We build small assembly and test machines and sell them through dealers. We need a cantilever linear axis: a slide that reaches from a fixed housing into a neighbouring machine, carries a gripper on its end and pulls back.

1. 300 a year, at a works cost of 650 euros or less each.
2. Stroke 200 mm, with a 3 kg payload centred at the tool face. The axis always works lying. A full stroke with payload takes 0.5 s or less.
3. It pushes 84 N at slow speed and holds 109 N at rest under power. Running parts must suit 3 m/s, the common limit of our range.
4. At full reach the tool face bears, one at a time, 125 N along the stroke, 210 N sideways and 180 N vertically. It sags 1.5 mm at most under the payload.
5. Position steps of 0.2 mm or finer. It returns to a taught point within 0.1 mm.
6. The moving end passes an opening 100 mm wide and 40 mm high. Pulled back, it stands no more than 40 mm ahead of the housing.
7. At most 480 mm long, 95 mm wide, 150 mm high and 4.5 kg, cables aside.
8. It runs from our existing cabinet: a five-phase stepper drive, 70 V, 2.7 A a phase, without position feedback, and 24 V PNP normally closed limit inputs. Its sockets take an 11-pole motor plug at 3.81 mm pitch and three-pin M8 limit plugs. The end signals must leave room to stop from 0.5 m/s, our homing speed, before anything touches.
9. Our seat is flat, with two M5 threads 47 mm apart in line with the stroke. We can add holes to your drawing. Our grippers need four M5 threads on 68 x 18 mm.
10. Indoors, with light dust and oil mist, IP20. Two shifts, ten cycles a minute, no greasing by the user.
11. Dealers must be able to replace the motor cable with hand tools, without soldering.

## Design

**What full reach does to the guide**

The worst case is the slide fully out. The tool face then stands 229.5 mm ahead of the housing, and everything hung on it levers on the front guide bearings. The drive has little force, so guide friction matters as much as strength.

A fixed beam with a travelling carriage would leave its beam in the neighbouring machine. I therefore let the guides themselves move: two rods joined by an end plate at each end slide through a fixed block, which also carries the motor. Pulled back, the tool face is 29.5 mm ahead of the block. The price is free space behind, because the rear plate travels too.

**Two 10 mm rods in a 170 mm block**

The bearing centres are 136 mm apart, and the front ones lie 17 mm inside the block, so the lever to the tool face is 246.5 mm. The 210 N side force puts 210 x (136 + 246.5) / 136 / 2 = 295 N on each front bearing. A 10 mm ball bushing has a static rating of about 370 N, to be confirmed with its supplier. A 120 mm block would bring the centres to 86 mm and the load to 406 N, which is too much.

The payload puts 15 N on each rod. Sag is F a² (a + L) / 3EI = 15 x 246.5² x 382.5 / (3 x 210,000 x 491) = 1.1 mm. Rods of 8 mm would sag 2.8 mm. Bending under 210 N is at most 105 x 246.5 / 98 = 264 MPa, which hardened 100Cr6 bears.

Plain bushes would be cheaper. With 180 N at full reach the bearing forces add up to 832 N, and at a friction of 0.15 that is 125 N, more than the drive's push. Profile rails would be stiffer, but the cost limit favours ground bar and four drawn-cup ball bushings. These are sealed and greased for life, with an NBR wiper outside each.

**A belt bent round the motor's pulley**

At 0.5 s a stroke the slide peaks at 0.8 m/s. A screw of 10 mm lead would have to turn at 4,800 rpm, beyond a useful stepper speed. An open T5 toothed belt, 10 mm wide and fixed to both plates, needs only 640 rpm.

The motor holds 1.3 Nm. Running slowly I expect about 1.15 Nm, less 0.15 Nm of friction. A 15-tooth pulley has a pitch radius of 11.94 mm, so it holds 1.3 / 0.01194 = 109 N and pushes 1.0 / 0.01194 = 84 N. One more tooth would miss both targets: the pulley does without a gearbox, but also without margin. One turn moves 75 mm, and a full step of 1/500 turn moves 0.15 mm.

Two smooth idlers press the belt round 125 degrees of the pulley, which puts 5.2 teeth in mesh. They are 24 mm across. At the usual 30 mm for a belt's back they would cut into the left rod's bore. The belt therefore has high-flex cords, and 0.75 mm of wall remains between idler pocket and bore. At 3 m/s the idlers turn at about 2,300 rpm, so each has two 685 ball bearings. Its 5 mm pin is held at both ends, in the block and in the drive cover.

**Holding and stretching the belt**

I plan a preload of 84 N. At the outer end of the stroke the rear run is 58 of 360 mm free belt and takes 0.838 of any thrust. Under 109 N it pulls 84 + 0.838 x 109 = 175 N. Each end lies in eight teeth, good for 8 x 24 = 192 N.

The toothed pieces are brass. Each has a shank in its plate's window and a flat tail that carries a steel clamp. The tails run into the belt channel as the plates come close, so the clamps cost no stroke. Two spring pins fix the front piece. An M3 screw draws the rear piece outward, and an M4 set screw locks it.

**The motor and its terminal box**

The cabinet settles the type: a five-phase stepper. A complete motor with loose leads would need a separate box for a replaceable cable. I buy stator and rotor as a matched set and mill the rear bell and terminal box as one housing. One 5 mm partition then closes the motor and floors the box. Ten screw terminals and an earth screw take the cable, which enters through an M25 gland.

The air gap is 0.15 mm, so each bell has its stator register and bearing seat cut in one set-up. Belt pull on the pulley reaches about 220 N, and the front 6200 bearing sees 220 x 74.5 / 53 = 309 N, a light load for its size. The mounting face is NEMA 34, which keeps a complete motor possible later, with a 9.5 mm shaft cut to length.

**Stopping before contact**

A steel tab on each plate passes an inductive switch in the block, 10 mm before a rubber buffer touches. The slide, the payload and the rotor's inertia amount to about 4.5 kg. At 84 N they stop from 0.5 m/s in 0.5² x 4.5 / (2 x 84) = 6.7 mm.

**Seat and tool face**

The block takes the two given M5 screws from above, ahead of the motor flange, so an L-key reaches them under the gland with the motor on. I add two 5 mm dowels 131 mm apart. The front one takes 210 x 392.5 / 131 = 629 N from the side load. A third M5, from below near the rear, holds the motor's end down with 180 x 229.5 / 152 = 272 N.

The drive cover lies 0.5 mm inside the underside, so the block alone bears. The plates clear the seat's plane by only 0.5 mm. The seat must be no longer than the block, or the sagging slide would rub on it.

**Making 300 a year**

At this volume a casting die would weigh on every axis, and the bores would still need machining. Block, cover, plates and motor bells are milled from aluminium 6061 stock, and each rod bore is open from both ends for its bushings. The two end plates share most of their cuts, as do the two toothed pieces. The pulley is turned and hobbed from mild steel, which can be staked over its laser-cut flanges without splitting. Idlers, spacers, lid and shaft are turned. Tabs and gasket are cut flat by laser.

**Leads, assembly and service**

The switch leads lie in a groove in the block's right side, where two screw heads keep the front one in, and cross the top behind the motor through a clip. They end in M8 plugs, and the motor cable in the 11-pole plug.

Bushings, wipers, switches and idler pins go into the block first, then the finished motor, the rods and the plates. With the underside up, the idlers slide onto their pins. The belt is fed in endwise while the pulley is turned, and its mesh is checked before the cover closes. The belt ends are clamped outside the plates, then put into their windows and stretched. A new belt can be fed in endwise with the axis on its machine, but the cover then hides its mesh. New idlers mean unbolting it.

**Check against the brief**

- Cost: not costed, which must be done against the 650 euros before release. Round rods, drawn-cup bushings, no gearbox, shared cuts and no dies serve it. The built-up motor should be priced against a complete one.
- Stroke: met, 200 mm. Payload: met at the tool face; a gripper whose weight lies further forward sags more.
- Stroke time: needs 4.5 x 3.2 + 12 = 26 N at 640 rpm. To be tested.
- Hold 109 N: to be tested, with the load pulling both ways. The motor's torque just gives it, without margin. If the load pulls outward at full reach, the short belt run goes slack, but only by 0.03 mm: the preload stretches the 360 mm of belt by 0.1%, or 0.36 mm, and 109 N stretch the long run by 302 x 0.1% x 109 / 84 = 0.39 mm. The teeth are 1.2 mm high and can't jump on that, and the idlers leave the 2.2 mm belt only 1.7 mm beside the pulley.
- Push 84 N: to be tested, without margin. Jobs should be planned with a third in reserve, which leaves 56 N. A sure 84 N needs a longer motor, for which 16 mm of height are left.
- 3 m/s: to be tested on the running parts. This stroke would need 45 m/s² to reach it, so the axis itself won't.
- Side and vertical forces: met if the supplier confirms the bushings' 370 N, with 295 and 253 N on a front one, and allows the rod's slope in it: 90 x 246.5 x 136 / (3 x 210,000 x 491) = 0.0098, or 0.56 degrees. If not, self-aligning bushings are needed, of a make that allows more than the usual 0.5 degrees.
- 125 N along: to be tested. By calculation the belt bears it without margin, with 5.2 x 24 = 125 N at the pulley's teeth and 189 of 192 N at the rear end. The motor doesn't hold it: it slips above 109 N. This stays open: the buyer must say whether the slide may yield there. If not, the motor needs 125 x 0.01194 = 1.5 Nm.
- Sag: 1.1 mm, plus 0.1 mm from the frame's own weight and 0.04 x 382.5 / 136 = 0.1 mm from bushing play. Met, with 1.3 of 1.5 mm.
- Steps: met, 0.15 mm. Return within 0.1 mm: to be tested.
- Opening: met, 85 x 29 mm. Pulled back: met, 29.5 mm.
- Size: met, 429 x 85 x 134 mm. Mass: met by estimate, 3.9 kg.
- Cabinet: met, with 2.7 A a phase, 11 poles at 3.81 mm, M8 plugs and 24 V PNP normally closed switches. Homing stop: 6.7 of 10 mm by calculation, which leaves switch and controller 6.6 ms to react, to be tested. The buffers take slow overruns, not a crash at full speed, so the controller must brake every move between the switches.
- Seat and gripper threads: met, M5 at 47 mm and at 68 x 18 mm.
- IP20: met for live parts. The machine must guard the gaps between plates and block.
- Oil mist: not met yet. The buffers are SBR, which swells in oil, and must become NBR.
- Two shifts without greasing: to be tested, the belt on its small idlers above all, whose 24 mm its maker must confirm.
- Cable change: met, with screw terminals and a crimped earth lug.
- There is no brake, so the axis must stay lying.

design.py (build123d, millimetres) builds the pieces and their assembly, and ends with product, the parts list, where each made piece names the folder of its shop programs. Its other words: bodies: what moves as one, the first standing still; joins: how the copies of a body hold; joints: a tree, each at 0 in the pose drawn; flexible: thin and springy; stops: copies that meet at the end of a range; couples: gears, screws, belts and cables; cables: drawn only; order: each copy with the way it comes from, and how far; show: about six seconds of the product at work; stands: false if it is held, hung or bolted down; mounted: what a wall, door or bench holds; set: formed after fitting; in_place: wound, tied or threaded where it sits; carries: the load of its use; yearly: how many are made in a year; spec: the ratings, loads, sizes and flows of such a product; drives: what moves each axis; tools: tool points with their payload; tolerances: datums, sizes and fits that matter, by piece. Part 1 of 2:

FILE: design.py
"""Cantilever linear axis: two round rods, an omega belt and a five-phase stepper; 200 mm stroke."""
import functools
import math

from build123d import *


# The origin lies on the motor's axis, in the block's underside. The rods run along y; the tool face looks toward -y.

# ---- Standard parts
PITCH = {3: 0.5, 4: 0.7, 5: 0.8, 6: 1.0}
CLEARANCE = {3: 3.4, 4: 4.5, 5: 5.5}
CAP_HEAD = {4: (7, 3), 5: (8.5, 4), 6: (10, 5)}  # ISO 4762: head, key
SUNK_HEAD_D, SINK_D = 6.72, 6.8  # ISO 10642 M3 and its countersink
SUNK = (SINK_D - SUNK_HEAD_D) / 2
PAN_HEAD = {3: (5.6, 2.4), 4: (8, 3.1)}  # ISO 7045: across, high
MOTOR_BEARING = (10, 16.4, 30, 9)  # 6200: bore, inner ring, outside, width
IDLER_BEARING = (5, 6.9, 11, 5)  # 685
LEAD_IN = 0.5  # chamfer at seats, spigots and outer edges
FINE_LEAD_IN = 0.3

# ---- Travel
STROKE = 200
RESERVE, BUFFER_H = 10, 4.5  # the reserve lies between each switch and its buffer
FRONT_GAP = 28
RETRACT = FRONT_GAP - BUFFER_H
EXTEND = STROKE + 2 * RESERVE - RETRACT

# ---- Guide block
BLOCK_W, BLOCK_H = 85, 30
BLOCK_L = 170
BLOCK_FRONT = -104
BLOCK_REAR = BLOCK_FRONT + BLOCK_L
AXIS_Z = BLOCK_H / 2
ROD_D, ROD_PITCH = 10, 50
ROD_XS = (-ROD_PITCH / 2, ROD_PITCH / 2)
WIPER_D = 19
WIPER_L, WIPER_LIP_D, WIPER_GRIP = 4, 9, 0.2  # as moulded: the rod opens the lip, and the seat squeezes the rim
BUSHING_D, BUSHING_L, BUSHING_BORE, BUSHING_SEAT_D = 17, 26, 10.04, 16.99  # KH1026 ball bushing, in K7 for light metal
ROD_WAY_D = 11.5
MOUNT_YS, MOUNT_BORE_D, MOUNT_BORE_DEPTH = (-49, -96), 10, 6  # for M5 cap screws
FOOT_X, FOOT_THREAD_Y, FOOT_THREAD_DEPTH = -7, 48, 10  # a third M5 holds the motor's end down, from below
DOWEL_D, DOWEL_DEPTH, DOWEL_YS = 5, 8, (-72, 59)  # H7, for the machine's two ISO 2338 dowels
CHANNEL_X0, CHANNEL_X1, CHANNEL_TOP = 4, 11.5, 22.5  # belt channel, open below
REAR_CHANNEL_EASE = 1.5  # wider on each side, for the tensioner
PILOT_D, PILOT_DEPTH, MOTOR_HOLES = 73, 2.5, 69.6  # NEMA 34 face
MOTOR_THREAD_DEPTH = 8.7
PULLEY_ROOM_D, IDLER_ROOM_D = 31, 25
COVER_W, COVER_L, COVER_T, COVER_R, COVER_PLAY = 42, 78, 5.5, 4, 0.1
COVER_RECESS = 6  # deeper than the cover is thick, so that the block alone bears on the machine
COVER_Z = COVER_RECESS - COVER_T
COVER_SCREWS, COVER_THREAD_DEPTH = (32, 21), 7.5

# ---- Limit switches, flat in a rebate at each end of the block's lower right edge. They look outward, at the passing fingers of the switch tabs
SWITCH_W, SWITCH_L, SWITCH_T, SWITCH_SET_BACK = 8, 16, 4.7, 1
SWITCH_EYE, SWITCH_HOLE, SWITCH_THREAD_DEPTH = 4, 11.5, 4.5  # the middle of the sensing face and the screw, from the nose
REBATE_X, REBATE_H = 34, 8.5
SWITCH_Z = REBATE_H - SWITCH_W / 2
SWITCH_NOSES = ((BLOCK_FRONT + SWITCH_SET_BACK, 1), (BLOCK_REAR - SWITCH_SET_BACK, -1))  # y, and the way to the lead
SWITCH_SCREW_YS = [y + way * SWITCH_HOLE for y, way in SWITCH_NOSES]
SWITCH_FACE_X = REBATE_X + SWITCH_T  # 0.8 from the finger, where 1.6 of the switch's 2 mm is assured
FINGER_WAY_TOP, FINGER_WAY_L, FINGER_WAY_R = 17.8, 22, 3.5  # long enough for a buffer that is squashed flat

# ---- Switch leads. They lie in a groove in the block's right side, clear of the mounting face, and cross its top behind the motor
LEAD_WAY_W, LEAD_WAY_FLOOR, LEAD_WAY_R = 3, 34.8, 9
RISER_Y, RISER_KNEE, RISER_LEAN = 38, 17.5, 45  # the groove rises here, and leans back from that height
KEEPER_YS, KEEPER_Z, KEEPER_BORE_D, KEEPER_X, KEEPER_THREAD_DEPTH = (-50, 10), 9, 8.5, 39, 7.2  # two sunk M4 heads narrow the groove's mouth to 2 and keep the lead in
CLIP_X, CLIP_Y, CLIP_BORE, CLIP_T, CLIP_W, CLIP_REACH, CLIP_THREAD_DEPTH = -7, 59, 6, 1, 8, 9, 7

# ---- Sliding frame
PLATE_W, PLATE_H, PLATE_T = 85, 29, 15
SPAN = BLOCK_L + STROKE + 2 * (RESERVE + BUFFER_H)  # between the plates
FRONT_PLATE_Y = BLOCK_FRONT - FRONT_GAP  # inner faces
REAR_PLATE_Y = FRONT_PLATE_Y + SPAN
ROD_SEAT_D, ROD_SEAT_DEPTH, ROD_LEAD_L = 10.02, 5, 1
# The rod screws take 7 N m, or 6.5 kN: 175 MPa on the 37 mm2 of each rod's end. The rod is bored free at its mouth, so that 11 mm of screw can stretch
ROD_SCREW_L, ROD_SCREW_HOLE_D, ROD_RELIEF_DEPTH, ROD_THREAD_DEPTH = 20, 6.4, 7, 18  # ISO 273, fine
ROD_L = SPAN + 2 * ROD_SEAT_DEPTH
ROD_SCREW_BORE_D, ROD_SCREW_BORE_DEPTH = 11, 6.2
TOOL_HOLES, TOOL_SINK_D = (68, 18), 6.4  # tool face: four M5
TOOL_BORE_D, TOOL_BORE_DEPTH = 8, 5  # for M4 cap screws from behind
BUFFER_X, BUFFER_D, BUFFER_STEM_D, BUFFER_STEM_L, BUFFER_HOLE_D = -10, 10, 5.5, 6, 5
TAB_W, TAB_T, TAB_PLAY, TAB_THREAD_DEPTH = 15, 3, 0.4, 6
FINGER_L = BUFFER_H + RESERVE + SWITCH_SET_BACK + SWITCH_EYE  # trips the switch one reserve before the buffer
FINGER_LOW, FINGER_H = 1.5, 15

# ---- Belt drive: ISO 17396 T5, 10 wide
BELT_PITCH, BELT_W, BELT_BACK, BELT_TOOTH_H = 5, 10, 1, 1.2
BELT_TOOTH_ROOT, BELT_TOOTH_TIP = 2.65, 1.8
CORD_DEPTH = 0.42  # the pitch line, under the land between the teeth
BELT_X = 6  # the back of the straight runs
PULLEY_TEETH, PULLEY_FACE = 15, 11
PULLEY_PITCH_R = PULLEY_TEETH * BELT_PITCH / (2 * math.pi)
PULLEY_D, PULLEY_ROOT_D, GROOVE_TOP, GROOVE_ROOT = 23, 20.4, 3, 1.9
PULLEY_SEAT_D, PULLEY_LIP_D, PULLEY_LIP_H, HUB_D, HUB_L = 18, 19, 0.5, 16, 5
RIM_D, RIM_T, RIM_BORE = 25.5, 1, 18.2  # the pulley's flanges
# The idlers fill the room between the belt and the left rod's bore. Standard cords want 30 mm on the belt's back, so this belt has fine-wire, high-flex ones
IDLER_D, IDLER_L, IDLER_Y, IDLER_SHOULDER_D = 24, 11.5, 24.5, 9.5
IDLER_X = BELT_X - IDLER_D / 2
IDLER_Z = AXIS_Z - IDLER_L / 2
IDLER_PLACES = [(IDLER_X, -IDLER_Y), (IDLER_X, IDLER_Y)]
IDLER_PIN_D, IDLER_PIN_L = 5, 26  # h8, so that the bearings slide on
IDLER_PIN_Z = BLOCK_H - PILOT_DEPTH - IDLER_PIN_L  # flush with the pilot's floor
IDLER_PIN_GRIP_D, IDLER_PIN_SEAT_D = 4.97, 5.03  # pressed into the block, sliding in the cover
IDLER_SEAT_D, IDLER_SEAT_L = 10.99, 2 * IDLER_BEARING[3]  # N7, for two bearings
SPACER_D, SPACER_BORE, SPACER_L = 6.8, 5.1, 3.2  # two of them leave the bearings 0.1 of end float
WINDOW_H, WINDOW_X, WINDOW_RELIEF_D = 10.5, 10.75, 2  # WINDOW_X: the middle of its round end

# ---- Belt ends. Each lies with its full width in eight teeth: they bear 192 N at 24 N a tooth, and the short run pulls 175 N when the motor stalls.
# The toothed piece has a shank in the plate's window and a flat tail, which carries the clamp and runs into the belt channel at the stroke's end
ANCHOR_H, ANCHOR_TEETH = 10.4, 8
ANCHOR_L = ANCHOR_TEETH * BELT_PITCH
ANCHOR_X = BELT_X + BELT_BACK  # its teeth's tips
ANCHOR_FLAT = WINDOW_X - ANCHOR_X  # from there to the middle of the shank's round
ANCHOR_GROOVE = (2.8, 1.9, 1.25)  # wide at the top, wide at the root, deep
TAIL_T, TAIL_NOSE, KEEL_LOW, KEEL_R = 4, 2, 13.5, 2.5  # the keel hangs under the belt and takes the clamp's screws
CLAMP_L, CLAMP_LIP, CLAMP_SQUEEZE, CLAMP_PLAY = ANCHOR_L - PLATE_T, 1.6, 0.1, 0.1
CLAMP_FACE, CLAMP_MIDDLE = CLAMP_SQUEEZE - BELT_BACK, ANCHOR_L - CLAMP_L / 2  # from the teeth's tips; from the belt's end
CLAMP_SCREWS = [(-5, -9), (5, -9)]  # M3
ANCHOR_PIN_D, ANCHOR_PIN_L, ANCHOR_PIN_X = 2.5, 28, 9  # the holes go through, so that the pins can be driven out
ANCHOR_PIN_YS = (BELT_PITCH, 2 * BELT_PITCH)  # from the plate's inner face
TENSIONER_SHANK_L, TENSIONER_ROOM_DEPTH = 9, 11  # the shank lies wholly in the rear plate, and can be drawn 1.5 further
TENSION_SCREW_X, TENSION_SCREW_L, TENSION_THREAD_DEPTH = 11.5, 10, 6.8  # M3
LOCK_SCREW_X, LOCK_SCREW_Y, LOCK_SCREW_L = 10, 5, 8  # M4, from the plate's top onto the shank

# The omega: each idler turns the belt by WRAP, and the pulley turns it back by twice that.
RUN_X = BELT_X + BELT_BACK - CORD_DEPTH
IDLER_PITCH_R = RUN_X - IDLER_X
IDLER_REACH = math.hypot(IDLER_X, IDLER_Y)
WRAP = math.asin((IDLER_PITCH_R + PULLEY_PITCH_R) / IDLER_REACH) - math.atan2(-IDLER_X, IDLER_Y)
FREE_SPAN = math.sqrt(IDLER_REACH**2 - (IDLER_PITCH_R + PULLEY_PITCH_R) ** 2)
BELT_START = FRONT_PLATE_Y - PLATE_T
BELT_APEX = -IDLER_Y - BELT_START + WRAP * (IDLER_PITCH_R + PULLEY_PITCH_R) + FREE_SPAN  # run to the middle of the wrap
BELT_TEETH = 88
BELT_END = -BELT_START + BELT_TEETH * BELT_PITCH - 2 * BELT_APEX
BELT_TIPS = (BELT_START + ANCHOR_L, BELT_END - ANCHOR_L)  # where it leaves the two tails
BELT_IN_BLOCK = (BELT_TIPS[0] + RETRACT + BUFFER_H, BELT_TIPS[1] - EXTEND - BUFFER_H)  # the stretch that no tail reaches, even with a buffer squashed flat
PULLEY_TURN = math.degrees((BELT_APEX - BELT_PITCH / 2) % BELT_PITCH / PULLEY_PITCH_R) + 180  # a groove meets a tooth

# ---- Stepper motor; heights count from its flange face
MOTOR_D, FLANGE_W, FLANGE_T, FLANGE_R, FLANGE_BLEND = 84, 85, 6, 5, 1.5
PILOT_H, FIT_PLAY = 2, 0.05
STACK_Z0, STACK_Z1, REGISTER_D, REGISTER_H, SEAM = 18, 53, 81, 2, 0.2
BELL_ROOM_D, BELL_FLOOR, BEARING_BOSS_D, BEARING_RELIEF_D, SHAFT_HOLE_D = 63, 5, 36, 24, 11
FRONT_BEARING_Z, REAR_BEARING_Z = 2, 55
WAVE_WASHER_D, WAVE_WASHER_T, WAVE_WASHER_H, WAVE_WASHER_BITE = 29.5, 0.3, 1, 0.1  # H: the room that it has; BITE: how far it is drawn into each side
TIE_R, TIE_ANGLE, TIE_THREAD_DEPTH, TIE_L = 35, 25, 8, 55
POLES, POLE_W, POLE_TEETH, SHOE_R, ROTOR_TEETH, ROTOR_D, AIR_GAP, TOOTH_DEPTH = 10, 6, 4, 25, 50, 46, 0.15, 0.7
# Opposite poles make one phase. From each phase to the next the teeth are set on by a fifth of their pitch, 72 electrical degrees: 500 steps a turn
PHASES, SLOT_MOUTH = 5, 2.2
TOOTH_PITCH = 360 / ROTOR_TEETH
POLE_SHIFTS = [(k % PHASES - PHASES // 2) * TOOTH_PITCH / PHASES for k in range(POLES)]
COIL_R0, COIL_R1, COIL_W, END_TURN, COIL_RING_H = 25.3, 30, 14, 6, 1.5
MAGNET_D, MAGNET_T, CUP_GAP = 40, 4, 1
SHAFT_D, SHAFT_OUT, SHAFT_COLLAR_D, ROTOR_SEAT_D, GLUE_GAP = 9.5, 22, 14, 12, 0.04
SHAFT_FLAT, SHAFT_FLAT_L = 0.8, 5  # for the pulley's set screw; the rotor's seat has a flat as deep
HOUSING_Z0, HOUSING_Z1 = STACK_Z1 - REGISTER_H + SEAM, 99
PAD_W, PAD_FACE, PAD_R, PAD_BLEND = 40, 43, 2, 6.5
PARTITION_Z, BOX_FLOOR, BOX_D, BOX_FRONT, BOX_R = 62, 67, 78, 36, 4.5  # terminal box
LID_SCREWS = 53
LID_BOSS_D, LID_STOP_D, LID_THREAD_DEPTH = 8, 5, 11.5  # the lid is screwed down on four stops that stand through the gasket
# Each stop is bored free at its mouth, so that 5.7 mm of screw can stretch and keep its preload; 6.3 mm lie in the thread
LID_SCREW_L, LID_RELIEF_DEPTH = 12, 4
LID_T, LID_SPIGOT_D, LID_SPIGOT_H, LID_RECESS_D, LID_RECESS_DEPTH, LID_BORE_D, LID_BORE_DEPTH = 4.5, 66.8, 2.5, 58, 0.5, 6.2, 2.8
GASKET_T, GASKET_SET, GASKET_BORE, GASKET_HOLE_D = 1, 0.8, 67.2, 5.4
LID_Z = HOUSING_Z1 + GASKET_SET
GLAND_Z, GLAND_THREAD, GLAND_THREAD_L, GLAND_AF, GLAND_L, GLAND_BORE = 80, 25, 7, 27, 26, 15  # M25 x 1.5
LEAD_SLOT_Y, LEAD_SLOT_L, LEAD_SLOT_W = 26.5, 26, 5
POST_D, POST_H = 7, 6  # the terminals' pins end 3.1 over the earthed floor
BOARD_POSTS, EARTH_POST, EARTH_TURN = [(-22.5, 0), (22.5, 0)], (-15, -14.5), -50
LUG_T, LUG_REACH, LUG_BARREL_R = 0.8, 10, 1.8
SPRING_WASHER_T = 0.5  # DIN 137, pressed flat
BOARD_W, BOARD_L, BOARD_T, BOARD_Y, BOARD_R = 53, 22, 1.6, 4, 2
BOARD_Z = BOX_FLOOR + POST_H
WAYS, TERMINAL_PITCH, TERMINAL_W, TERMINAL_H, WINDING_PAD_Y = 10, 3.5, 7.6, 9, 11
TERMINAL_PIN_D, TERMINAL_PIN_L, TERMINAL_HOLE_D = 1, 4.5, 1.2
TERMINAL_XS = [(k - (WAYS - 1) / 2) * TERMINAL_PITCH for k in range(WAYS)]

# ---- Harness. The cables are coiled round the motor and tied above it.
MOTOR_CABLE_D, CORE_D, WINDING_LEAD_D, SWITCH_LEAD_D = 10, 1.8, 1.4, 2.9
BUNDLE = Plane((-17, -55, 180), x_dir=(7, -1, 0), z_dir=(1, 7, 3.5))  # across the cables at the tie; they run along its z, and its y points inward
TURNS_AT_TIE = [(15.5, 3), (7, -2.5), (3, 8), (-3, 0)]  # the motor cable's four passes
BAND_W, BAND_T = 4.8, 1.3
PLUG_AT, PLUG_W, PLUG_H, PLUG_WAYS, PLUG_PITCH = (-17.5, 1), 12, 11, 11, 3.81
PLUG_POLES = [BAND_W / 2 + (k + 1) * PLUG_PITCH for k in range(PLUG_WAYS)]
SENSOR_PLUG_D, SENSOR_PLUG_L, SENSOR_PLUG_PLACES = 9, 32, [(-81, 14), (-91, 46)]  # M8, three pins
COIL = [  # from the tie over the top, down the back, along the floor and up the front
    [(-10, 6, 196), (-11, 70, 166), (-15, 92, 118), (-46, 62, 42), (-64, -6, 14), (-57, -70, 42), (-31, -98, 92), (-16, -92, 146)],
    [(-19, 8, 192), (-22, 66, 162), (-36, 88, 98), (-58, 60, 38), (-76, -20, 5), (-67, -76, 32), (-47, -96, 79), (-29, -86, 134)],
    [(-25, 2, 182), (-31, 58, 156), (-49, 84, 100), (-72, 58, 42), (-90, -6, 16), (-83, -70, 44), (-62, -98, 92), (-36, -92, 146)],
]
LEAD_COIL = [(-26, 6, 198), (-29, 73, 167), (-44, 100, 101), (-70, 70, 36), (-83, -8, 5), (-86, -58, 52), (-59, -84, 113), (-42, -76, 151)]
LEAD_SHRINK, COIL_MIDDLE_Z = 0.03, 100  # the leads' second turn lies inside the first
SMALL_TIE_D, LOOM_D = 1.4, 7.2

BASE = (Align.CENTER, Align.CENTER, Align.MIN)
TOP = (Align.CENTER, Align.CENTER, Align.MAX)


def half_section(points):
    """The (radius, z) outline of a round piece, to revolve about Z."""
    with BuildSketch(Plane.XZ) as section:
        with BuildLine():
            Polyline(*points, close=True)
        make_face()
    return section.sketch


def ring_section(bore, outside, length, lead=0.0):
    """The same for a ring on z = 0, with its outer edges broken."""
    r, R = bore / 2, outside / 2
    rim = [(R - lead, 0), (R, lead), (R, length - lead), (R - lead, length)] if lead else [(R, 0), (R, length)]
    return half_section([(r, 0), *rim, (r, length)])


def tapped_hole(d, depth):
    """A blind thread at each current place, over its deeper core hole."""
    Hole(d / 2, depth)
    Hole((d - PITCH[d]) / 2, depth + 1.5 * PITCH[d])


def seat(d, depth, lead=LEAD_IN):
    """A flat-bottomed seat with a lead-in, at each current place."""
    Cylinder(d / 2, depth, align=TOP, mode=Mode.SUBTRACT)
    Cone(d / 2, d / 2 + lead, lead, align=TOP, mode=Mode.SUBTRACT)


def polar(r, degrees):
    return r * math.cos(math.radians(degrees)), r * math.sin(math.radians(degrees))


def corners(w, l):
    return [(x * w / 2, y * l / 2) for x, y in ((-1, -1), (1, -1), (1, 1), (-1, 1))]


TIE_PLACES = [polar(TIE_R, TIE_ANGLE + 90 * k) for k in range(4)]


# ---- Fixed part


def drive_room():
    """The pocket for pulley and idlers, seen from above. The channel's right wall runs on round each idler, and leads the belt's end to the pulley and back."""
    r = CHANNEL_X1 - IDLER_X
    with BuildSketch() as room:
        with Locations(*IDLER_PLACES):
            Circle(r)
        with Locations((IDLER_X, 0)):
            Rectangle(r + 1, 2 * IDLER_Y, align=(Align.MIN, Align.CENTER), mode=Mode.INTERSECT)
        Circle(PULLEY_ROOM_D / 2)
        with Locations(*IDLER_PLACES):
            Circle(IDLER_ROOM_D / 2)
    return room.sketch


def belt_way(past=0):
    """The drive room with the channels to both ends of the block, and that far beyond."""
    x, w = (CHANNEL_X0 + CHANNEL_X1) / 2, CHANNEL_X1 - CHANNEL_X0
    with BuildSketch() as way:
        add(drive_room())
        with Locations((x, -IDLER_Y)):
            Rectangle(w, past - IDLER_Y - BLOCK_FRONT, align=(Align.CENTER, Align.MAX))
        with Locations((x, IDLER_Y)):
            Rectangle(w, BLOCK_REAR - IDLER_Y, align=(Align.CENTER, Align.MIN))
            RectangleRounded(w + 2 * REAR_CHANNEL_EASE, past + BLOCK_REAR - IDLER_Y + COVER_R, COVER_R, align=(Align.CENTER, Align.MIN))
    return way.sketch


def cover_outline(play=0.0):
    """The drive cover from above. Its right corners are cut back, clear of the tensioner's keel."""
    x, y = (COVER_W - play) / 2, (COVER_L - play) / 2
    with BuildSketch() as outline:
        Polygon((-x, -y), (-play / 4, -y), (x, x - y + play / 4), (x, y - x - play / 4), (-play / 4, y), (-x, y), align=None)
        fillet(outline.vertices(), COVER_R)
    return outline.sketch


def riser_point(z):
    """The y and z of the lead groove's middle, above its knee."""
    return RISER_Y + (z - RISER_KNEE) * math.tan(math.radians(RISER_LEAN)), z


def lead_lines():
    """The middle of the lead groove, as y and z: from the front switch to the top, and from the rear switch into it."""
    foot = (RISER_Y, SWITCH_Z)
    with BuildLine() as front:
        FilletPolyline((BLOCK_FRONT + FINGER_WAY_L - FINGER_WAY_R, SWITCH_Z), foot, riser_point(RISER_KNEE), riser_point(BLOCK_H + LEAD_WAY_W), radius=LEAD_WAY_R)
    with BuildLine() as rear:
        RadiusArc((RISER_Y + LEAD_WAY_R, SWITCH_Z), (RISER_Y, SWITCH_Z + LEAD_WAY_R), LEAD_WAY_R)
    return front.wire(), rear.wire()


def lead_way():
    with BuildSketch(Plane.YZ.offset(LEAD_WAY_FLOOR)) as way:
        for line in lead_lines():
            make_face(line.offset_2d(LEAD_WAY_W / 2).edges())
    return way.sketch


def corner_ways(x):
    """Room from x outward at both ends of the right side: for a switch, or for the finger of a switch tab."""
    with BuildSketch() as ways:
        with Locations((x + FINGER_WAY_L, BLOCK_FRONT), (x + FINGER_WAY_L, BLOCK_REAR)):
            RectangleRounded(2 * FINGER_WAY_L, 2 * FINGER_WAY_L, FINGER_WAY_R)
    return ways.sketch


def make_guide_block():
    below = lambda x, y, z=0: Plane((x, y, z), z_dir=(0, 0, -1))
    with BuildPart() as block:
        with Locations((0, BLOCK_FRONT + BLOCK_L / 2, 0)):
            Box(BLOCK_W, BLOCK_L, BLOCK_H, align=BASE)
        chamfer(block.edges().group_by(Axis.Z)[-1], LEAD_IN)
        # Guides: a wiper and a ball bushing at each end of each bore
        for y, out in ((BLOCK_FRONT, -1), (BLOCK_REAR, 1)):
            with Locations(*[Plane((x, y, AXIS_Z), z_dir=(0, out, 0)) for x in ROD_XS]):
                seat(WIPER_D, WIPER_L, FINE_LEAD_IN)
                Hole(ROD_WAY_D / 2, BLOCK_L)
                with Locations((0, 0, -WIPER_L)):
                    seat(BUSHING_SEAT_D, BUSHING_L, FINE_LEAD_IN)
        # Underside: belt channel, drive room, cover recess, dowel holes and the rear mounting thread
        extrude(belt_way(), CHANNEL_TOP, mode=Mode.SUBTRACT)
        extrude(cover_outline(), COVER_RECESS, mode=Mode.SUBTRACT)
        with Locations(*[below(x, y, COVER_RECESS) for x, y in corners(*COVER_SCREWS)]):
            tapped_hole(3, COVER_THREAD_DEPTH)
        with Locations(*[below(x, y, CHANNEL_TOP) for x, y in IDLER_PLACES]):
            seat(IDLER_PIN_GRIP_D, BLOCK_H, FINE_LEAD_IN)
        with Locations(*[below(FOOT_X, y) for y in DOWEL_YS]):
            seat(DOWEL_D, DOWEL_DEPTH, FINE_LEAD_IN)
        with Locations(below(FOOT_X, FOOT_THREAD_Y)):
            tapped_hole(5, FOOT_THREAD_DEPTH)
        # Right side: switch rebates, finger ways and lead groove
        extrude(corner_ways(REBATE_X), REBATE_H, mode=Mode.SUBTRACT)
        extrude(corner_ways(SWITCH_FACE_X), FINGER_WAY_TOP, mode=Mode.SUBTRACT)
        extrude(lead_way(), BLOCK_W / 2, dir=(1, 0, 0), mode=Mode.SUBTRACT)
        with Locations(*[Plane((REBATE_X, y, SWITCH_Z), z_dir=(1, 0, 0)) for y in SWITCH_SCREW_YS]):
            tapped_hole(3, SWITCH_THREAD_DEPTH)
        with Locations(*[Plane((KEEPER_X, y, KEEPER_Z), z_dir=(1, 0, 0)) for y in KEEPER_YS]):
            Cylinder(KEEPER_BORE_D / 2, BLOCK_W / 2 - KEEPER_X, align=BASE, mode=Mode.SUBTRACT)
            tapped_hole(4, KEEPER_THREAD_DEPTH)
        # Top: motor face, mounting holes and the lead clip's thread
        with Locations((0, 0, BLOCK_H)):
            seat(PILOT_D, PILOT_DEPTH)
            Hole(PULLEY_ROOM_D / 2, BLOCK_H)
            with Locations(*corners(MOTOR_HOLES, MOTOR_HOLES)):
                tapped_hole(5, MOTOR_THREAD_DEPTH)
            with Locations(*[(0, y) for y in MOUNT_YS]):
                CounterBoreHole(CLEARANCE[5] / 2, MOUNT_BORE_D / 2, MOUNT_BORE_DEPTH)
            with Locations((CLIP_X, CLIP_Y - CLIP_REACH)):
                tapped_hole(3, CLIP_THREAD_DEPTH)
    return block.part


def make_drive_cover():  # closes the drive room and bears the idler pins' lower ends
    with BuildPart() as cover:
        extrude(cover_outline(COVER_PLAY), COVER_T)
        chamfer(cover.edges().group_by(Axis.Z)[-1], LEAD_IN)
        with Locations(*[(x, y, COVER_T) for x, y in IDLER_PLACES]):
            seat(IDLER_PIN_SEAT_D, COVER_T, FINE_LEAD_IN)
        with Locations(*[Plane((x, y, 0), z_dir=(0, 0, -1)) for x, y in corners(*COVER_SCREWS)]):
            CounterSinkHole(CLEARANCE[3] / 2, SINK_D / 2, counter_sink_angle=90)
    return cover.part


def make_ball_bushing():
    with BuildPart() as bushing:
        revolve(ring_section(BUSHING_BORE, BUSHING_D, BUSHING_L, LEAD_IN), Axis.Z)
    return bushing.part


def make_wiper():
    """Its outer face is z = 0."""
    r, R = WIPER_LIP_D / 2, (WIPER_D + WIPER_GRIP) / 2
    with BuildPart() as wiper:
        revolve(half_section([(r, 0), (R, 0), (R, WIPER_L - LEAD_IN), (R - LEAD_IN, WIPER_L), (R - 2, WIPER_L), (R - 2, 1.5), (r, 1)]), Axis.Z)
    return wiper.part


def make_limit_switch():  # nose at y = 0, sensing toward +x
    with BuildPart() as switch:
        Box(SWITCH_T, SWITCH_L, SWITCH_W, align=(Align.MIN, Align.MIN, Align.CENTER))
        with Locations(Plane((SWITCH_T, SWITCH_HOLE, 0), z_dir=(1, 0, 0))):
            CounterSinkHole(1.6, SINK_D / 2, counter_sink_angle=90)
    return switch.part


def make_lead_clip():  # its screw is the z axis
    r = CLIP_BORE / 2 + CLIP_T
    with BuildPart() as clip:
        with BuildSketch(Plane.YZ):
            with Locations((-CLIP_W / 2, 0)):
                Rectangle(CLIP_REACH + CLIP_W / 2, 2 * CLIP_T, align=(Align.MIN, Align.MIN))
            with Locations((CLIP_REACH, r)):
                Circle(r)
                Circle(CLIP_BORE / 2, mode=Mode.SUBTRACT)
        extrude(amount=CLIP_W / 2, both=True)
        Hole(CLEARANCE[3] / 2)
    return clip.part


# ---- Sliding frame


def window():
    """The belt window of an end plate, with reliefs that let the belt lie flat."""
    with BuildSketch() as opening:
        with Locations((WINDOW_X, 0)):
            Circle(WINDOW_H / 2)
            Rectangle(WINDOW_H, WINDOW_H, align=(Align.MAX, Align.CENTER), mode=Mode.SUBTRACT)
            Rectangle(WINDOW_X - BELT_X, WINDOW_H, align=(Align.MAX, Align.CENTER))
        with Locations((BELT_X, WINDOW_H / 2), (BELT_X, -WINDOW_H / 2)):
            Circle(WINDOW_RELIEF_D / 2)
    return opening.sketch


def end_plate(window_depth):
    """What both plates share. The inner face is z = 0, the tool face z = PLATE_T; +y is the front plate's top."""
    inner = Plane.XY.rotated((180, 0, 0))
    with BuildPart() as plate:
        Box(PLATE_W, PLATE_H, PLATE_T, align=BASE)
        chamfer(plate.edges().group_by(Axis.Z)[-1] + plate.edges().group_by(Axis.Z)[0], FINE_LEAD_IN)
        extrude(window(), window_depth, mode=Mode.SUBTRACT)
        with Locations((0, 0, PLATE_T)):
            with Locations(*[(x, 0) for x in ROD_XS]):
                CounterBoreHole(ROD_SCREW_HOLE_D / 2, ROD_SCREW_BORE_D / 2, ROD_SCREW_BORE_DEPTH)
            with Locations(*corners(*TOOL_HOLES)):
                CounterSinkHole(2.5, TOOL_SINK_D / 2, counter_sink_angle=90)
        with Locations(inner):
            with Locations(*[(x, 0) for x in ROD_XS]):
                seat(ROD_SEAT_D, ROD_SEAT_DEPTH, FINE_LEAD_IN)
            with Locations(*corners(*TOOL_HOLES)):
                Hole(TOOL_BORE_D / 2, TOOL_BORE_DEPTH)
            with Locations((BUFFER_X, 0)):
                seat(BUFFER_HOLE_D, BUFFER_STEM_L + 1, FINE_LEAD_IN)
        with Locations((PLATE_W / 2, 0, 0)):
            Box(2 * TAB_T, TAB_W, PLATE_T, align=BASE, mode=Mode.SUBTRACT)
        with Locations(Plane((PLATE_W / 2 - TAB_T, 0, PLATE_T / 2), z_dir=(1, 0, 0))):
            tapped_hole(3, TAB_THREAD_DEPTH)
    return plate.part


def make_front_plate():
    with BuildPart() as plate:
        add(end_plate(PLATE_T))
        with Locations(*[Plane((ANCHOR_PIN_X, PLATE_H / 2, z), z_dir=(0, 1, 0)) for z in ANCHOR_PIN_YS]):
            Hole(ANCHOR_PIN_D / 2)
    return plate.part


def make_rear_plate():  # its window is blind, and its top is -y
    with BuildPart() as plate:
        add(end_plate(TENSIONER_ROOM_DEPTH))
        with Locations((TENSION_SCREW_X, 0, PLATE_T)):
            CounterSinkHole(CLEARANCE[3] / 2, SINK_D / 2, counter_sink_angle=90)
        with Locations(Plane((LOCK_SCREW_X, -PLATE_H / 2, LOCK_SCREW_Y), z_dir=(0, -1, 0))):
            Hole(2, PLATE_H / 2)
    return plate.part


def make_guide_rod():
    r, tip = ROD_D / 2, ROD_D / 2 - FINE_LEAD_IN
    with BuildPart() as rod:
        revolve(half_section([(0, 0), (tip, 0), (r, ROD_LEAD_L), (r, ROD_L - ROD_LEAD_L), (tip, ROD_L), (0, ROD_L)]), Axis.Z)
        with Locations((0, 0, ROD_L), Plane.XY.rotated((180, 0, 0))):
            Hole(ROD_SCREW_HOLE_D / 2, ROD_RELIEF_DEPTH)
            tapped_hole(6, ROD_THREAD_DEPTH)
    return rod.part


def tab_outline():
    """The front switch tab, about its screw: the finger points to +x, and +y is up."""
    x, y, low = PLATE_T / 2, (TAB_W - TAB_PLAY) / 2, FINGER_LOW - AXIS_Z
    tip, high = x + FINGER_L, low + FINGER_H
    with BuildSketch() as outline:
        Polygon((-x, y), (-x, -y), (x, -y), (x - y - low, low), (tip, low), (tip, high), (x, high), (x, y), align=None)
        fillet(outline.vertices().group_by(Axis.X)[-1] + outline.vertices().filter_by(lambda v: math.dist((v.X, v.Y), (x, high)) < 0.01), 1)
    return outline.sketch


def make_front_switch_tab():
    with BuildPart() as tab:
        extrude(tab_outline(), TAB_T)
        with Locations((0, 0, TAB_T)):
            CounterSinkHole(CLEARANCE[3] / 2, SINK_D / 2, counter_sink_angle=90)
    return tab.part


def make_rear_switch_tab():
    with BuildPart() as tab:
        add(make_front_switch_tab())
        mirror(about=Plane.YZ, mode=Mode.REPLACE)
    return tab.part


def make_buffer():
    with BuildPart() as buffer:
        Cylinder(BUFFER_D / 2, BUFFER_H, align=BASE)
        fillet(buffer.edges().group_by(Axis.Z)[-1], BUFFER_H - LEAD_IN)
        Cylinder(BUFFER_STEM_D / 2, BUFFER_STEM_L, align=TOP)
        chamfer(buffer.edges().group_by(Axis.Z)[0], LEAD_IN)
    return buffer.part


# ---- Belt drive


def belt_point(run, rise):
    """The point that lies run along the pitch line and rise toward the teeth. The omega is symmetric about y = 0."""
    side, s = math.copysign(1, run - BELT_APEX), abs(run - BELT_APEX)
    on_pulley = WRAP * PULLEY_PITCH_R
    if s <= on_pulley + FREE_SPAN:
        a, past, r = min(s, on_pulley) / PULLEY_PITCH_R, max(s - on_pulley, 0), PULLEY_PITCH_R - rise
        return -r * math.cos(a) + past * math.sin(a), side * (r * math.sin(a) + past * math.cos(a))
    left = on_pulley + FREE_SPAN + WRAP * IDLER_PITCH_R - s
    a, past, r = max(left, 0) / IDLER_PITCH_R, max(-left, 0), IDLER_PITCH_R + rise
    return IDLER_X + r * math.cos(a), side * (IDLER_Y - r * math.sin(a) + past)


@functools.cache
def whole_belt():
    back, land, tip = CORD_DEPTH - BELT_BACK, CORD_DEPTH, CORD_DEPTH + BELT_TOOTH_H
    length = BELT_TEETH * BELT_PITCH
    tooth = ((-BELT_TOOTH_ROOT / 2, land), (-BELT_TOOTH_TIP / 2, tip), (BELT_TOOTH_TIP / 2, tip), (BELT_TOOTH_ROOT / 2, land))
    toothed = [belt_point((k + 0.5) * BELT_PITCH + ds, rise) for k in range(BELT_TEETH) for ds, rise in tooth]
    a = WRAP * PULLEY_PITCH_R
    b = a + FREE_SPAN
    c = b + WRAP * IDLER_PITCH_R
    on_back = lambda s: belt_point(BELT_APEX + s, back)
    with BuildPart() as belt:
        with BuildSketch():
            with BuildLine():
                Polyline(on_back(-c), belt_point(0, back), belt_point(0, land), *toothed, belt_point(length, land), belt_point(length, back), on_back(c))
                ThreePointArc(on_back(-a), on_back(0), on_back(a))
                for side in (-1, 1):
                    Line(on_back(side * a), on_back(side * b))
                    ThreePointArc(on_back(side * b), on_back(side * (b + c) / 2), on_back(side * c))
            make_face()
        extrude(amount=BELT_W / 2, both=True)
    return belt.part


# The belt is one open length that runs through the block. The stretch in the block and the two clamped ends are three solids that keep
# their shape, and the two free runs, whose length changes with the stroke, stand under "cables"
def belt_stretch(y0, y1):
    with BuildPart() as stretch:
        add(whole_belt())
        with Locations((0, (y0 + y1) / 2, 0)):
            Box(BLOCK_W, y1 - y0, BLOCK_H, mode=Mode.INTERSECT)
    return stretch.part


def make_belt():
    return belt_stretch(*BELT_IN_BLOCK)


def make_belt_front_end():
    return belt_stretch(BELT_START - 1, BELT_TIPS[0])


def make_belt_rear_end():
    return belt_stretch(BELT_TIPS[1], BELT_END + 1)


def pulley_section(lip_d, lip_h):
    """The pulley about the middle of its face, with the lips that hold its flanges."""
    bore, face, seat_r = (SHAFT_D + GLUE_GAP) / 2, PULLEY_FACE / 2, PULLEY_SEAT_D / 2
    rim, lip, end = face + RIM_T, face + RIM_T + lip_h, face + RIM_T + HUB_L + PULLEY_LIP_H
    upper = [(PULLEY_D / 2, face), (seat_r, face), *([(seat_r, rim), (lip_d / 2, rim)] if lip_d > PULLEY_SEAT_D else []), (lip_d / 2, lip)]
    hub = [(HUB_D / 2, lip), (HUB_D / 2, end), (bore + FINE_LEAD_IN, end), (bore, end - FINE_LEAD_IN)]
    return [(bore, -lip), *[(r, -z) for r, z in upper[::-1]], *upper, *hub]


SET_SCREW_Z = PULLEY_FACE / 2 + RIM_T + PULLEY_LIP_H + HUB_L / 2  # over the middle of the pulley's face


def make_pulley(lip_d=PULLEY_LIP_D, lip_h=PULLEY_LIP_H):
    root, top = PULLEY_ROOT_D / 2, PULLEY_D / 2
    with BuildPart() as pulley:
        revolve(half_section(pulley_section(lip_d, lip_h)), Axis.Z)
        with BuildSketch():
            with PolarLocations(0, PULLEY_TEETH):
                Polygon((root, -GROOVE_ROOT / 2), (top, -GROOVE_TOP / 2), (top, GROOVE_TOP / 2), (root, GROOVE_ROOT / 2), align=None)
        extrude(amount=PULLEY_FACE / 2, both=True, mode=Mode.SUBTRACT)
        with Locations(Plane((HUB_D / 2, 0, SET_SCREW_Z), z_dir=(1, 0, 0))):
            Hole(1.5, HUB_D / 2)
    return pulley.part


def make_pulley_flange():
    with BuildPart() as flange:
        with BuildSketch():
            Circle(RIM_D / 2)
            Circle(RIM_BORE / 2, mode=Mode.SUBTRACT)
        extrude(amount=RIM_T)
    return flange.part


def make_idler():
    with BuildPart() as idler:
        revolve(ring_section(IDLER_SHOULDER_D, IDLER_D, IDLER_L, FINE_LEAD_IN), Axis.Z)
        with Locations(Plane.XY.rotated((180, 0, 0))):
            seat(IDLER_SEAT_D, IDLER_SEAT_L, FINE_LEAD_IN)
    return idler.part


def make_idler_spacer():
    with BuildPart() as spacer:
        revolve(ring_section(SPACER_BORE, SPACER_D, SPACER_L), Axis.Z)
    return spacer.part


def anchor_outline():
    """A toothed piece from its back: x runs from the belt's end toward the block, and +y is up."""
    h, keel = ANCHOR_H / 2, PLATE_T + KEEL_R
    with BuildSketch() as outline:
        Polygon((0, h), (0, -h), (keel, -h), (keel, -KEEL_LOW), (ANCHOR_L, -KEEL_LOW), (ANCHOR_L, h - TAIL_NOSE), (ANCHOR_L - TAIL_NOSE, h), align=None)
        fillet(outline.vertices().sort_by_distance((keel, -h, 0))[0], KEEL_R)
    return outline.sketch


def shank_section():
    """The D that fills a window beside the belt, in the plane of the shank's end."""
    with BuildSketch(Plane.YZ) as section:
        with BuildLine():
            Polyline((-ANCHOR_H / 2, ANCHOR_FLAT), (-ANCHOR_H / 2, 0), (ANCHOR_H / 2, 0), (ANCHOR_H / 2, ANCHOR_FLAT))
            ThreePointArc((ANCHOR_H / 2, ANCHOR_FLAT), (0, ANCHOR_FLAT + ANCHOR_H / 2), (-ANCHOR_H / 2, ANCHOR_FLAT))
        make_face()
    return section.sketch


def toothed_piece(shank_l):
    """What anchor and tensioner share. The teeth's tips are z = 0."""
    top, root, depth = ANCHOR_GROOVE
    with BuildPart() as piece:
        extrude(shank_section(), shank_l, dir=(1, 0, 0))
        chamfer(piece.edges().group_by(Axis.X)[0], FINE_LEAD_IN)
        with BuildSketch():
            add(anchor_outline())
            Rectangle(2 * shank_l, 2 * KEEL_LOW, mode=Mode.SUBTRACT)
        extrude(amount=TAIL_T)
        # A rebate in the keel for the clamp's heel, and a groove for each belt tooth
        with Locations((0, -ANCHOR_H / 2, 0)):
            Box(ANCHOR_L, KEEL_LOW, depth, align=(Align.MIN, Align.MAX, Align.MIN), mode=Mode.SUBTRACT)
        with BuildSketch(Plane.XZ):
            with Locations(*[((k + 0.5) * BELT_PITCH, 0) for k in range(ANCHOR_TEETH)]):
                Polygon((-top / 2, 0), (top / 2, 0), (root / 2, depth), (-root / 2, depth), align=None)
        extrude(amount=ANCHOR_H, both=True, mode=Mode.SUBTRACT)
        with Locations(*[(CLAMP_MIDDLE + x, y, TAIL_T) for x, y in CLAMP_SCREWS]):
            CounterSinkHole(CLEARANCE[3] / 2, SINK_D / 2, counter_sink_angle=90)
    return piece.part


def make_belt_anchor():
    with BuildPart() as anchor:
        add(toothed_piece(PLATE_T))
        with Locations(*[Plane((PLATE_T - y, ANCHOR_H / 2, ANCHOR_PIN_X - ANCHOR_X), z_dir=(0, 1, 0)) for y in ANCHOR_PIN_YS]):
            Hole(ANCHOR_PIN_D / 2, ANCHOR_H + 1)
    return anchor.part


def make_belt_tensioner():  # the anchor's other hand, with a thread for the tension screw
    with BuildPart() as tensioner:
        add(toothed_piece(TENSIONER_SHANK_L))
        mirror(about=Plane.YZ, mode=Mode.REPLACE)
        with Locations(Plane((0, 0, TENSION_SCREW_X - ANCHOR_X), z_dir=(1, 0, 0))):
            tapped_hole(3, TENSION_THREAD_DEPTH)
    return tensioner.part


def clamp_outline():
    x, top = CLAMP_L / 2, BELT_W / 2
    with BuildSketch() as outline:
        Polygon((-x, -KEEL_LOW), (x, -KEEL_LOW), (x, top), (-x, top), align=None)
        chamfer(outline.vertices().group_by(Axis.Y)[-1], TAIL_NOSE)
    return outline.sketch


def make_belt_clamp():  # its heel is screwed into the keel's rebate, and its lip presses the belt into the teeth
    heel = ANCHOR_GROOVE[2]
    with BuildPart() as clamp:
        with BuildSketch(Plane.XY.offset(CLAMP_FACE - CLAMP_LIP)):
            add(clamp_outline())
        extrude(amount=CLAMP_LIP - CLAMP_FACE + heel)
        with Locations((0, -ANCHOR_H / 2 - CLAMP_PLAY, CLAMP_FACE)):
            Box(CLAMP_L, KEEL_LOW, TAIL_T, align=(Align.CENTER, Align.MIN, Align.MIN), mode=Mode.SUBTRACT)
        with Locations(*[(x, y, heel) for x, y in CLAMP_SCREWS]):
            Hole(1.5)
    return clamp.part


# ---- Stepper motor


def make_motor_flange():
    _, _, outside, width = MOTOR_BEARING
    rim = STACK_Z0 + REGISTER_H - SEAM
    with BuildPart() as flange:
        Cylinder(MOTOR_D, FLANGE_T, align=BASE)
        Cylinder(MOTOR_D / 2, rim, align=BASE)
        fillet(flange.edges().filter_by(GeomType.CIRCLE).group_by(Axis.Z)[1].sort_by(SortBy.RADIUS)[0], FLANGE_BLEND)
        with BuildSketch():
            RectangleRounded(FLANGE_W, FLANGE_W, FLANGE_R)
        extrude(amount=rim, mode=Mode.INTERSECT)
        Cylinder((PILOT_D - FIT_PLAY) / 2, PILOT_H, align=TOP)
        chamfer(flange.edges().group_by(Axis.Z)[0], LEAD_IN)
        with Locations((0, 0, rim)):
            seat(REGISTER_D, rim - STACK_Z0, FINE_LEAD_IN)
            Hole(BELL_ROOM_D / 2, rim - BELL_FLOOR)
        Cylinder(BEARING_BOSS_D / 2, FRONT_BEARING_Z + width, align=BASE)
        with Locations((0, 0, FRONT_BEARING_Z + width)):
            seat(outside, width)
            Hole(BEARING_RELIEF_D / 2, width + LEAD_IN)
            Hole(SHAFT_HOLE_D / 2)
        with Locations(*[(x, y, STACK_Z0) for x, y in TIE_PLACES]):
            tapped_hole(4, TIE_THREAD_DEPTH)
        with Locations(*corners(MOTOR_HOLES, MOTOR_HOLES)):
            Hole(CLEARANCE[5] / 2)
    return flange.part


def make_stator():  # a bonded stack of laminations
    length, bore = STACK_Z1 - STACK_Z0, ROTOR_D / 2 + AIR_GAP
    tooth_w = math.pi * ROTOR_D / ROTOR_TEETH * 0.4
    with BuildPart() as stator:
        with BuildSketch():
            Circle(SHOE_R)
            with PolarLocations(SHOE_R, POLES, 180 / POLES):
                Rectangle(6, SLOT_MOUTH, mode=Mode.SUBTRACT)
            with PolarLocations((BELL_ROOM_D / 2 + SHOE_R) / 2, POLES):
                Rectangle(BELL_ROOM_D / 2 - SHOE_R + 2, POLE_W)
            Circle(bore + TOOTH_DEPTH, mode=Mode.SUBTRACT)
            for k, shift in enumerate(POLE_SHIFTS):
                with PolarLocations(bore, POLE_TEETH, k * 360 / POLES + shift - (POLE_TEETH - 1) / 2 * TOOTH_PITCH, POLE_TEETH * TOOTH_PITCH):
                    Rectangle(2 * TOOTH_DEPTH, tooth_w, align=(Align.MIN, Align.CENTER))
        extrude(amount=length)
        revolve(ring_section(BELL_ROOM_D, REGISTER_D - FIT_PLAY, length, FINE_LEAD_IN), Axis.Z)
        with BuildSketch(Plane.XY.offset(REGISTER_H)):
            Circle(MOTOR_D / 2)
            Circle(TIE_R, mode=Mode.SUBTRACT)
        extrude(amount=length - 2 * REGISTER_H)
        with Locations(*TIE_PLACES):
            Hole(CLEARANCE[4] / 2)
    return stator.part


def make_winding():  # ten coils and the laced ring of their ends
    length = STACK_Z1 - STACK_Z0
    with BuildPart() as winding:
        for k in range(POLES):
            out = polar(1, k * 360 / POLES)
            with BuildSketch(Plane((*polar(COIL_R0, k * 360 / POLES), length / 2), x_dir=(0, 0, 1), z_dir=(*out, 0))):
                RectangleRounded(length + 2 * END_TURN, COIL_W, END_TURN - 1)
                Rectangle(length, POLE_W, mode=Mode.SUBTRACT)
            extrude(amount=COIL_R1 - COIL_R0)
        with BuildSketch(Plane.XY.offset(length + END_TURN - 1)):
            Circle(COIL_R1 - LEAD_IN)
            Circle(COIL_R0 + LEAD_IN, mode=Mode.SUBTRACT)
        extrude(amount=COIL_RING_H + 1)
    return winding.part


def make_rotor_cup():  # its hollow side is z = 0
    """The teeth stand a quarter pitch off the flat in the bore, so two cups that face each other stand half a pitch apart."""
    bore = (ROTOR_SEAT_D + GLUE_GAP) / 2
    with BuildPart() as cup:
        with BuildSketch():
            Circle(ROTOR_D / 2)
            with PolarLocations(ROTOR_D / 2, ROTOR_TEETH, TOOTH_PITCH / 4):
                Rectangle(2 * TOOTH_DEPTH, math.pi * ROTOR_D / ROTOR_TEETH * 0.6, mode=Mode.SUBTRACT)
            Circle(bore, mode=Mode.SUBTRACT)
            with Locations((bore, 0)):
                Rectangle(2 * SHAFT_FLAT, ROTOR_SEAT_D)
        extrude(amount=(STACK_Z1 - STACK_Z0 - CUP_GAP) / 2)
        Cylinder((MAGNET_D + GLUE_GAP) / 2, (MAGNET_T - CUP_GAP) / 2, align=BASE, mode=Mode.SUBTRACT)
    return cup.part


def make_rotor_magnet():
    with BuildPart() as magnet:
        revolve(ring_section(ROTOR_SEAT_D + 1, MAGNET_D, MAGNET_T), Axis.Z)
    return magnet.part


def shaft_steps():
    """The shaft's diameters from its output end: (diameter, from, to)."""
    bore, _, _, width = MOTOR_BEARING
    shoulder = FRONT_BEARING_Z + width
    return [(SHAFT_D, -SHAFT_OUT, 0), (bore, 0, shoulder), (SHAFT_COLLAR_D, shoulder, STACK_Z0), (ROTOR_SEAT_D, STACK_Z0, REAR_BEARING_Z), (bore, REAR_BEARING_Z, REAR_BEARING_Z + width)]


SHAFT_FLAT_Z = AXIS_Z + SET_SCREW_Z - BLOCK_H


def make_motor_shaft():
    with BuildPart() as shaft:
        for d, z0, z1 in shaft_steps():
            with Locations((0, 0, z0)):
                Cylinder(d / 2, z1 - z0, align=BASE)
        ends = shaft.edges().filter_by(GeomType.CIRCLE).group_by(Axis.Z)
        chamfer(ends[0] + ends[-1], LEAD_IN)
        with Locations((SHAFT_D / 2, 0, SHAFT_FLAT_Z)):
            Box(2 * SHAFT_FLAT, SHAFT_D, SHAFT_FLAT_L, mode=Mode.SUBTRACT)
        with Locations((ROTOR_SEAT_D / 2, 0, STACK_Z0)):
            Box(2 * SHAFT_FLAT, ROTOR_SEAT_D, REAR_BEARING_Z - STACK_Z0, align=BASE, mode=Mode.SUBTRACT)
    return shaft.part


def make_preload_washer():  # three waves
    r, w, steps = (WAVE_WASHER_D + BEARING_RELIEF_D) / 4, (WAVE_WASHER_D - BEARING_RELIEF_D) / 2, 18
    swing = (WAVE_WASHER_H - WAVE_WASHER_T) / 2 + WAVE_WASHER_BITE
    with BuildPart() as washer:
        for start in (0, 180):
            for a in [start + 180 * k / steps for k in range(steps + 1)]:
                with BuildSketch(Plane((*polar(r, a), WAVE_WASHER_H / 2 + swing * math.cos(math.radians(3 * a))), x_dir=(*polar(1, a), 0), z_dir=(*polar(1, a - 90), 0))):
                    Rectangle(w, WAVE_WASHER_T)
            loft()
    return washer.part


def housing_outline():
    """The terminal housing from above: round, with a flat pad for the gland."""
    with BuildSketch() as outline:
        Circle(MOTOR_D / 2)
        Rectangle(PAD_W, PAD_FACE, align=(Align.CENTER, Align.MAX))
        fillet(outline.vertices().filter_by(lambda v: -PAD_FACE + 1 < v.Y < -1), PAD_BLEND)
        fillet(outline.vertices().group_by(Axis.Y)[0], PAD_R)
    return outline.sketch

def box_room():
    """The terminal box from above: a thick front wall, and four bosses for the lid's screws."""
    with BuildSketch() as room:
        Circle(BOX_D / 2)
        with Locations((0, -BOX_FRONT)):
            Rectangle(BOX_D, BOX_D, align=(Align.CENTER, Align.MAX), mode=Mode.SUBTRACT)
        with Locations(*corners(LID_SCREWS, LID_SCREWS)):
            Circle(LID_BOSS_D / 2, mode=Mode.SUBTRACT)
        fillet(room.vertices().filter_by(lambda v: v.Y < BOX_D / 2 - 1 and abs(v.Y) > 1), BOX_R)
    return room.sketch


def make_terminal_housing():
    _, _, outside, width = MOTOR_BEARING
    below = lambda z: Plane((0, 0, z), z_dir=(0, 0, -1))
    with BuildPart() as housing:
        with BuildSketch(Plane.XY.offset(HOUSING_Z0)):
            add(housing_outline())
        extrude(amount=HOUSING_Z1 - HOUSING_Z0)
        chamfer(housing.edges().group_by(Axis.Z)[-1], LEAD_IN)
        # Motor side: register, room for the end turns, bearing seat
        with Locations(below(HOUSING_Z0)):
            seat(REGISTER_D, STACK_Z1 - HOUSING_Z0, FINE_LEAD_IN)
            Hole(BELL_ROOM_D / 2, PARTITION_Z - HOUSING_Z0)
        with Locations((0, 0, REAR_BEARING_Z)):
            Cylinder(BEARING_BOSS_D / 2, BOX_FLOOR - REAR_BEARING_Z, align=BASE)
        with Locations(below(REAR_BEARING_Z)):
            seat(outside, width + WAVE_WASHER_H)
        # Terminal box, with posts for board and earth
        with BuildSketch(Plane.XY.offset(BOX_FLOOR)):
            add(box_room())
        extrude(amount=HOUSING_Z1 - BOX_FLOOR, mode=Mode.SUBTRACT)
        with Locations(*[(x, y, BOX_FLOOR) for x, y in (*BOARD_POSTS, EARTH_POST)]):
            Cylinder(POST_D / 2, POST_H, align=BASE)
            Hole(1.5)
        with BuildSketch(Plane.XY.offset(PARTITION_Z)):
            with Locations((0, LEAD_SLOT_Y)):
                SlotOverall(LEAD_SLOT_L, LEAD_SLOT_W)
        extrude(amount=BOX_FLOOR - PARTITION_Z, mode=Mode.SUBTRACT)
        with Locations(*[(x, y, BOX_FLOOR) for x, y in TIE_PLACES]):
            Hole(CLEARANCE[4] / 2, BOX_FLOOR - HOUSING_Z0)
        with Locations(*[(x, y, LID_Z) for x, y in corners(LID_SCREWS, LID_SCREWS)]):
            Cylinder(LID_STOP_D / 2, GASKET_SET, align=TOP)
            Hole(CLEARANCE[3] / 2, LID_RELIEF_DEPTH)
            tapped_hole(3, LID_THREAD_DEPTH)
        with Locations(Plane((0, -PAD_FACE, GLAND_Z), z_dir=(0, -1, 0))):
            Hole(GLAND_THREAD / 2, PAD_FACE - BOX_FRONT + 1)
    return housing.part


def lid_section():
    R, spigot, recess = MOTOR_D / 2, LID_SPIGOT_D / 2, LID_RECESS_D / 2
    return [(0, -LID_SPIGOT_H), (spigot - LEAD_IN, -LID_SPIGOT_H), (spigot, LEAD_IN - LID_SPIGOT_H), (spigot, 0), (R, 0), (R, LID_T - LEAD_IN), (R - LEAD_IN, LID_T),
            (recess, LID_T), (recess, LID_T - LID_RECESS_DEPTH), (0, LID_T - LID_RECESS_DEPTH)]


def make_lid():
    with BuildPart() as lid:
        revolve(half_section(lid_section()), Axis.Z)
        with Locations(*[(x, y, LID_T) for x, y in corners(LID_SCREWS, LID_SCREWS)]):
            CounterBoreHole(CLEARANCE[3] / 2, LID_BORE_D / 2, LID_BORE_DEPTH)
    return lid.part


def make_lid_gasket():
    with BuildPart() as gasket:
        with BuildSketch():
            Circle(MOTOR_D / 2)
            Circle(GASKET_BORE / 2, mode=Mode.SUBTRACT)
            with Locations(*corners(LID_SCREWS, LID_SCREWS)):
                Circle(GASKET_HOLE_D / 2, mode=Mode.SUBTRACT)
        extrude(amount=GASKET_T)
    return gasket.part


def make_terminal_board():
    with BuildPart() as board:
        with BuildSketch():
            with Locations((0, BOARD_Y)):
                RectangleRounded(BOARD_W, BOARD_L, BOARD_R)
            with Locations(*BOARD_POSTS):
                Circle(1.6, mode=Mode.SUBTRACT)
            with Locations(*[(x, 0) for x in TERMINAL_XS]):
                Circle(TERMINAL_HOLE_D / 2, mode=Mode.SUBTRACT)
        extrude(amount=BOARD_T)
    return board.part


def make_terminal_block():  # wires enter from -y
    with BuildPart() as block:
        Box(WAYS * TERMINAL_PITCH, TERMINAL_W, TERMINAL_H, align=BASE)
        with Locations(*[(x, 0, TERMINAL_H) for x in TERMINAL_XS]):
            Hole(1.3, 2)
        with Locations(*[Plane((x, -TERMINAL_W / 2, TERMINAL_H / 3), z_dir=(0, -1, 0)) for x in TERMINAL_XS]):
            Hole(1.2, TERMINAL_W / 2)
        with Locations(*[(x, 0) for x in TERMINAL_XS]):
            Cylinder(TERMINAL_PIN_D / 2, TERMINAL_PIN_L, align=TOP)
    return block.part


def make_earth_lug():
    with BuildPart() as lug:
        with BuildSketch():
            Circle(3)
            Rectangle(LUG_REACH / 2 + 1, 3, align=(Align.MIN, Align.CENTER))
            Circle(1.6, mode=Mode.SUBTRACT)
        extrude(amount=LUG_T)
        with Locations(Plane((LUG_REACH / 2, 0, LUG_BARREL_R), z_dir=(1, 0, 0))):
            Cylinder(LUG_BARREL_R, LUG_REACH / 2, align=BASE)
            Cylinder(CORE_D / 2, LUG_REACH / 2, align=BASE, mode=Mode.SUBTRACT)
    return lug.part


def make_cable_gland():
    """Its shoulder is z = 0, and its thread points to -z."""
    collar, neck, r = 4, 3, GLAND_AF / 2
    with BuildPart() as gland:
        with BuildSketch(Plane.XY, Plane.XY.offset(neck + collar)):
            RegularPolygon(r, 6, major_radius=False)
            Circle(r + 1, mode=Mode.INTERSECT)
        extrude(amount=collar)
        with Locations((0, 0, -GLAND_THREAD_L)):
            Cylinder(GLAND_THREAD / 2, GLAND_THREAD_L + collar + neck, align=BASE)
        with Locations((0, 0, collar + neck)):
            Cylinder(r - 0.1, GLAND_L - collar - neck, align=BASE)
        fillet(gland.edges().group_by(Axis.Z)[-1], 5)
        Hole(GLAND_BORE / 2)
    return gland.part


def make_gland_seal():
    with BuildPart() as seal:
        revolve(ring_section(MOTOR_CABLE_D, GLAND_BORE, GLAND_L / 2), Axis.Z)
    return seal.part


# ---- Harness


def make_cable_tie():
    r = MOTOR_CABLE_D / 2
    with BuildPart() as tie:
        with BuildSketch() as bundle:
            Polygon(PLUG_AT, TURNS_AT_TIE[1], TURNS_AT_TIE[0], TURNS_AT_TIE[2], align=None)
            offset(amount=r)
        with BuildSketch(mode=Mode.PRIVATE) as band:
            offset(bundle.sketch, BAND_T)
            with Locations((PLUG_AT[0] - 1, PLUG_AT[1] + r + 2.5)):
                RectangleRounded(6, 5, 1)
        extrude(band.sketch - bundle.sketch, BAND_W / 2, both=True)
    return tie.part
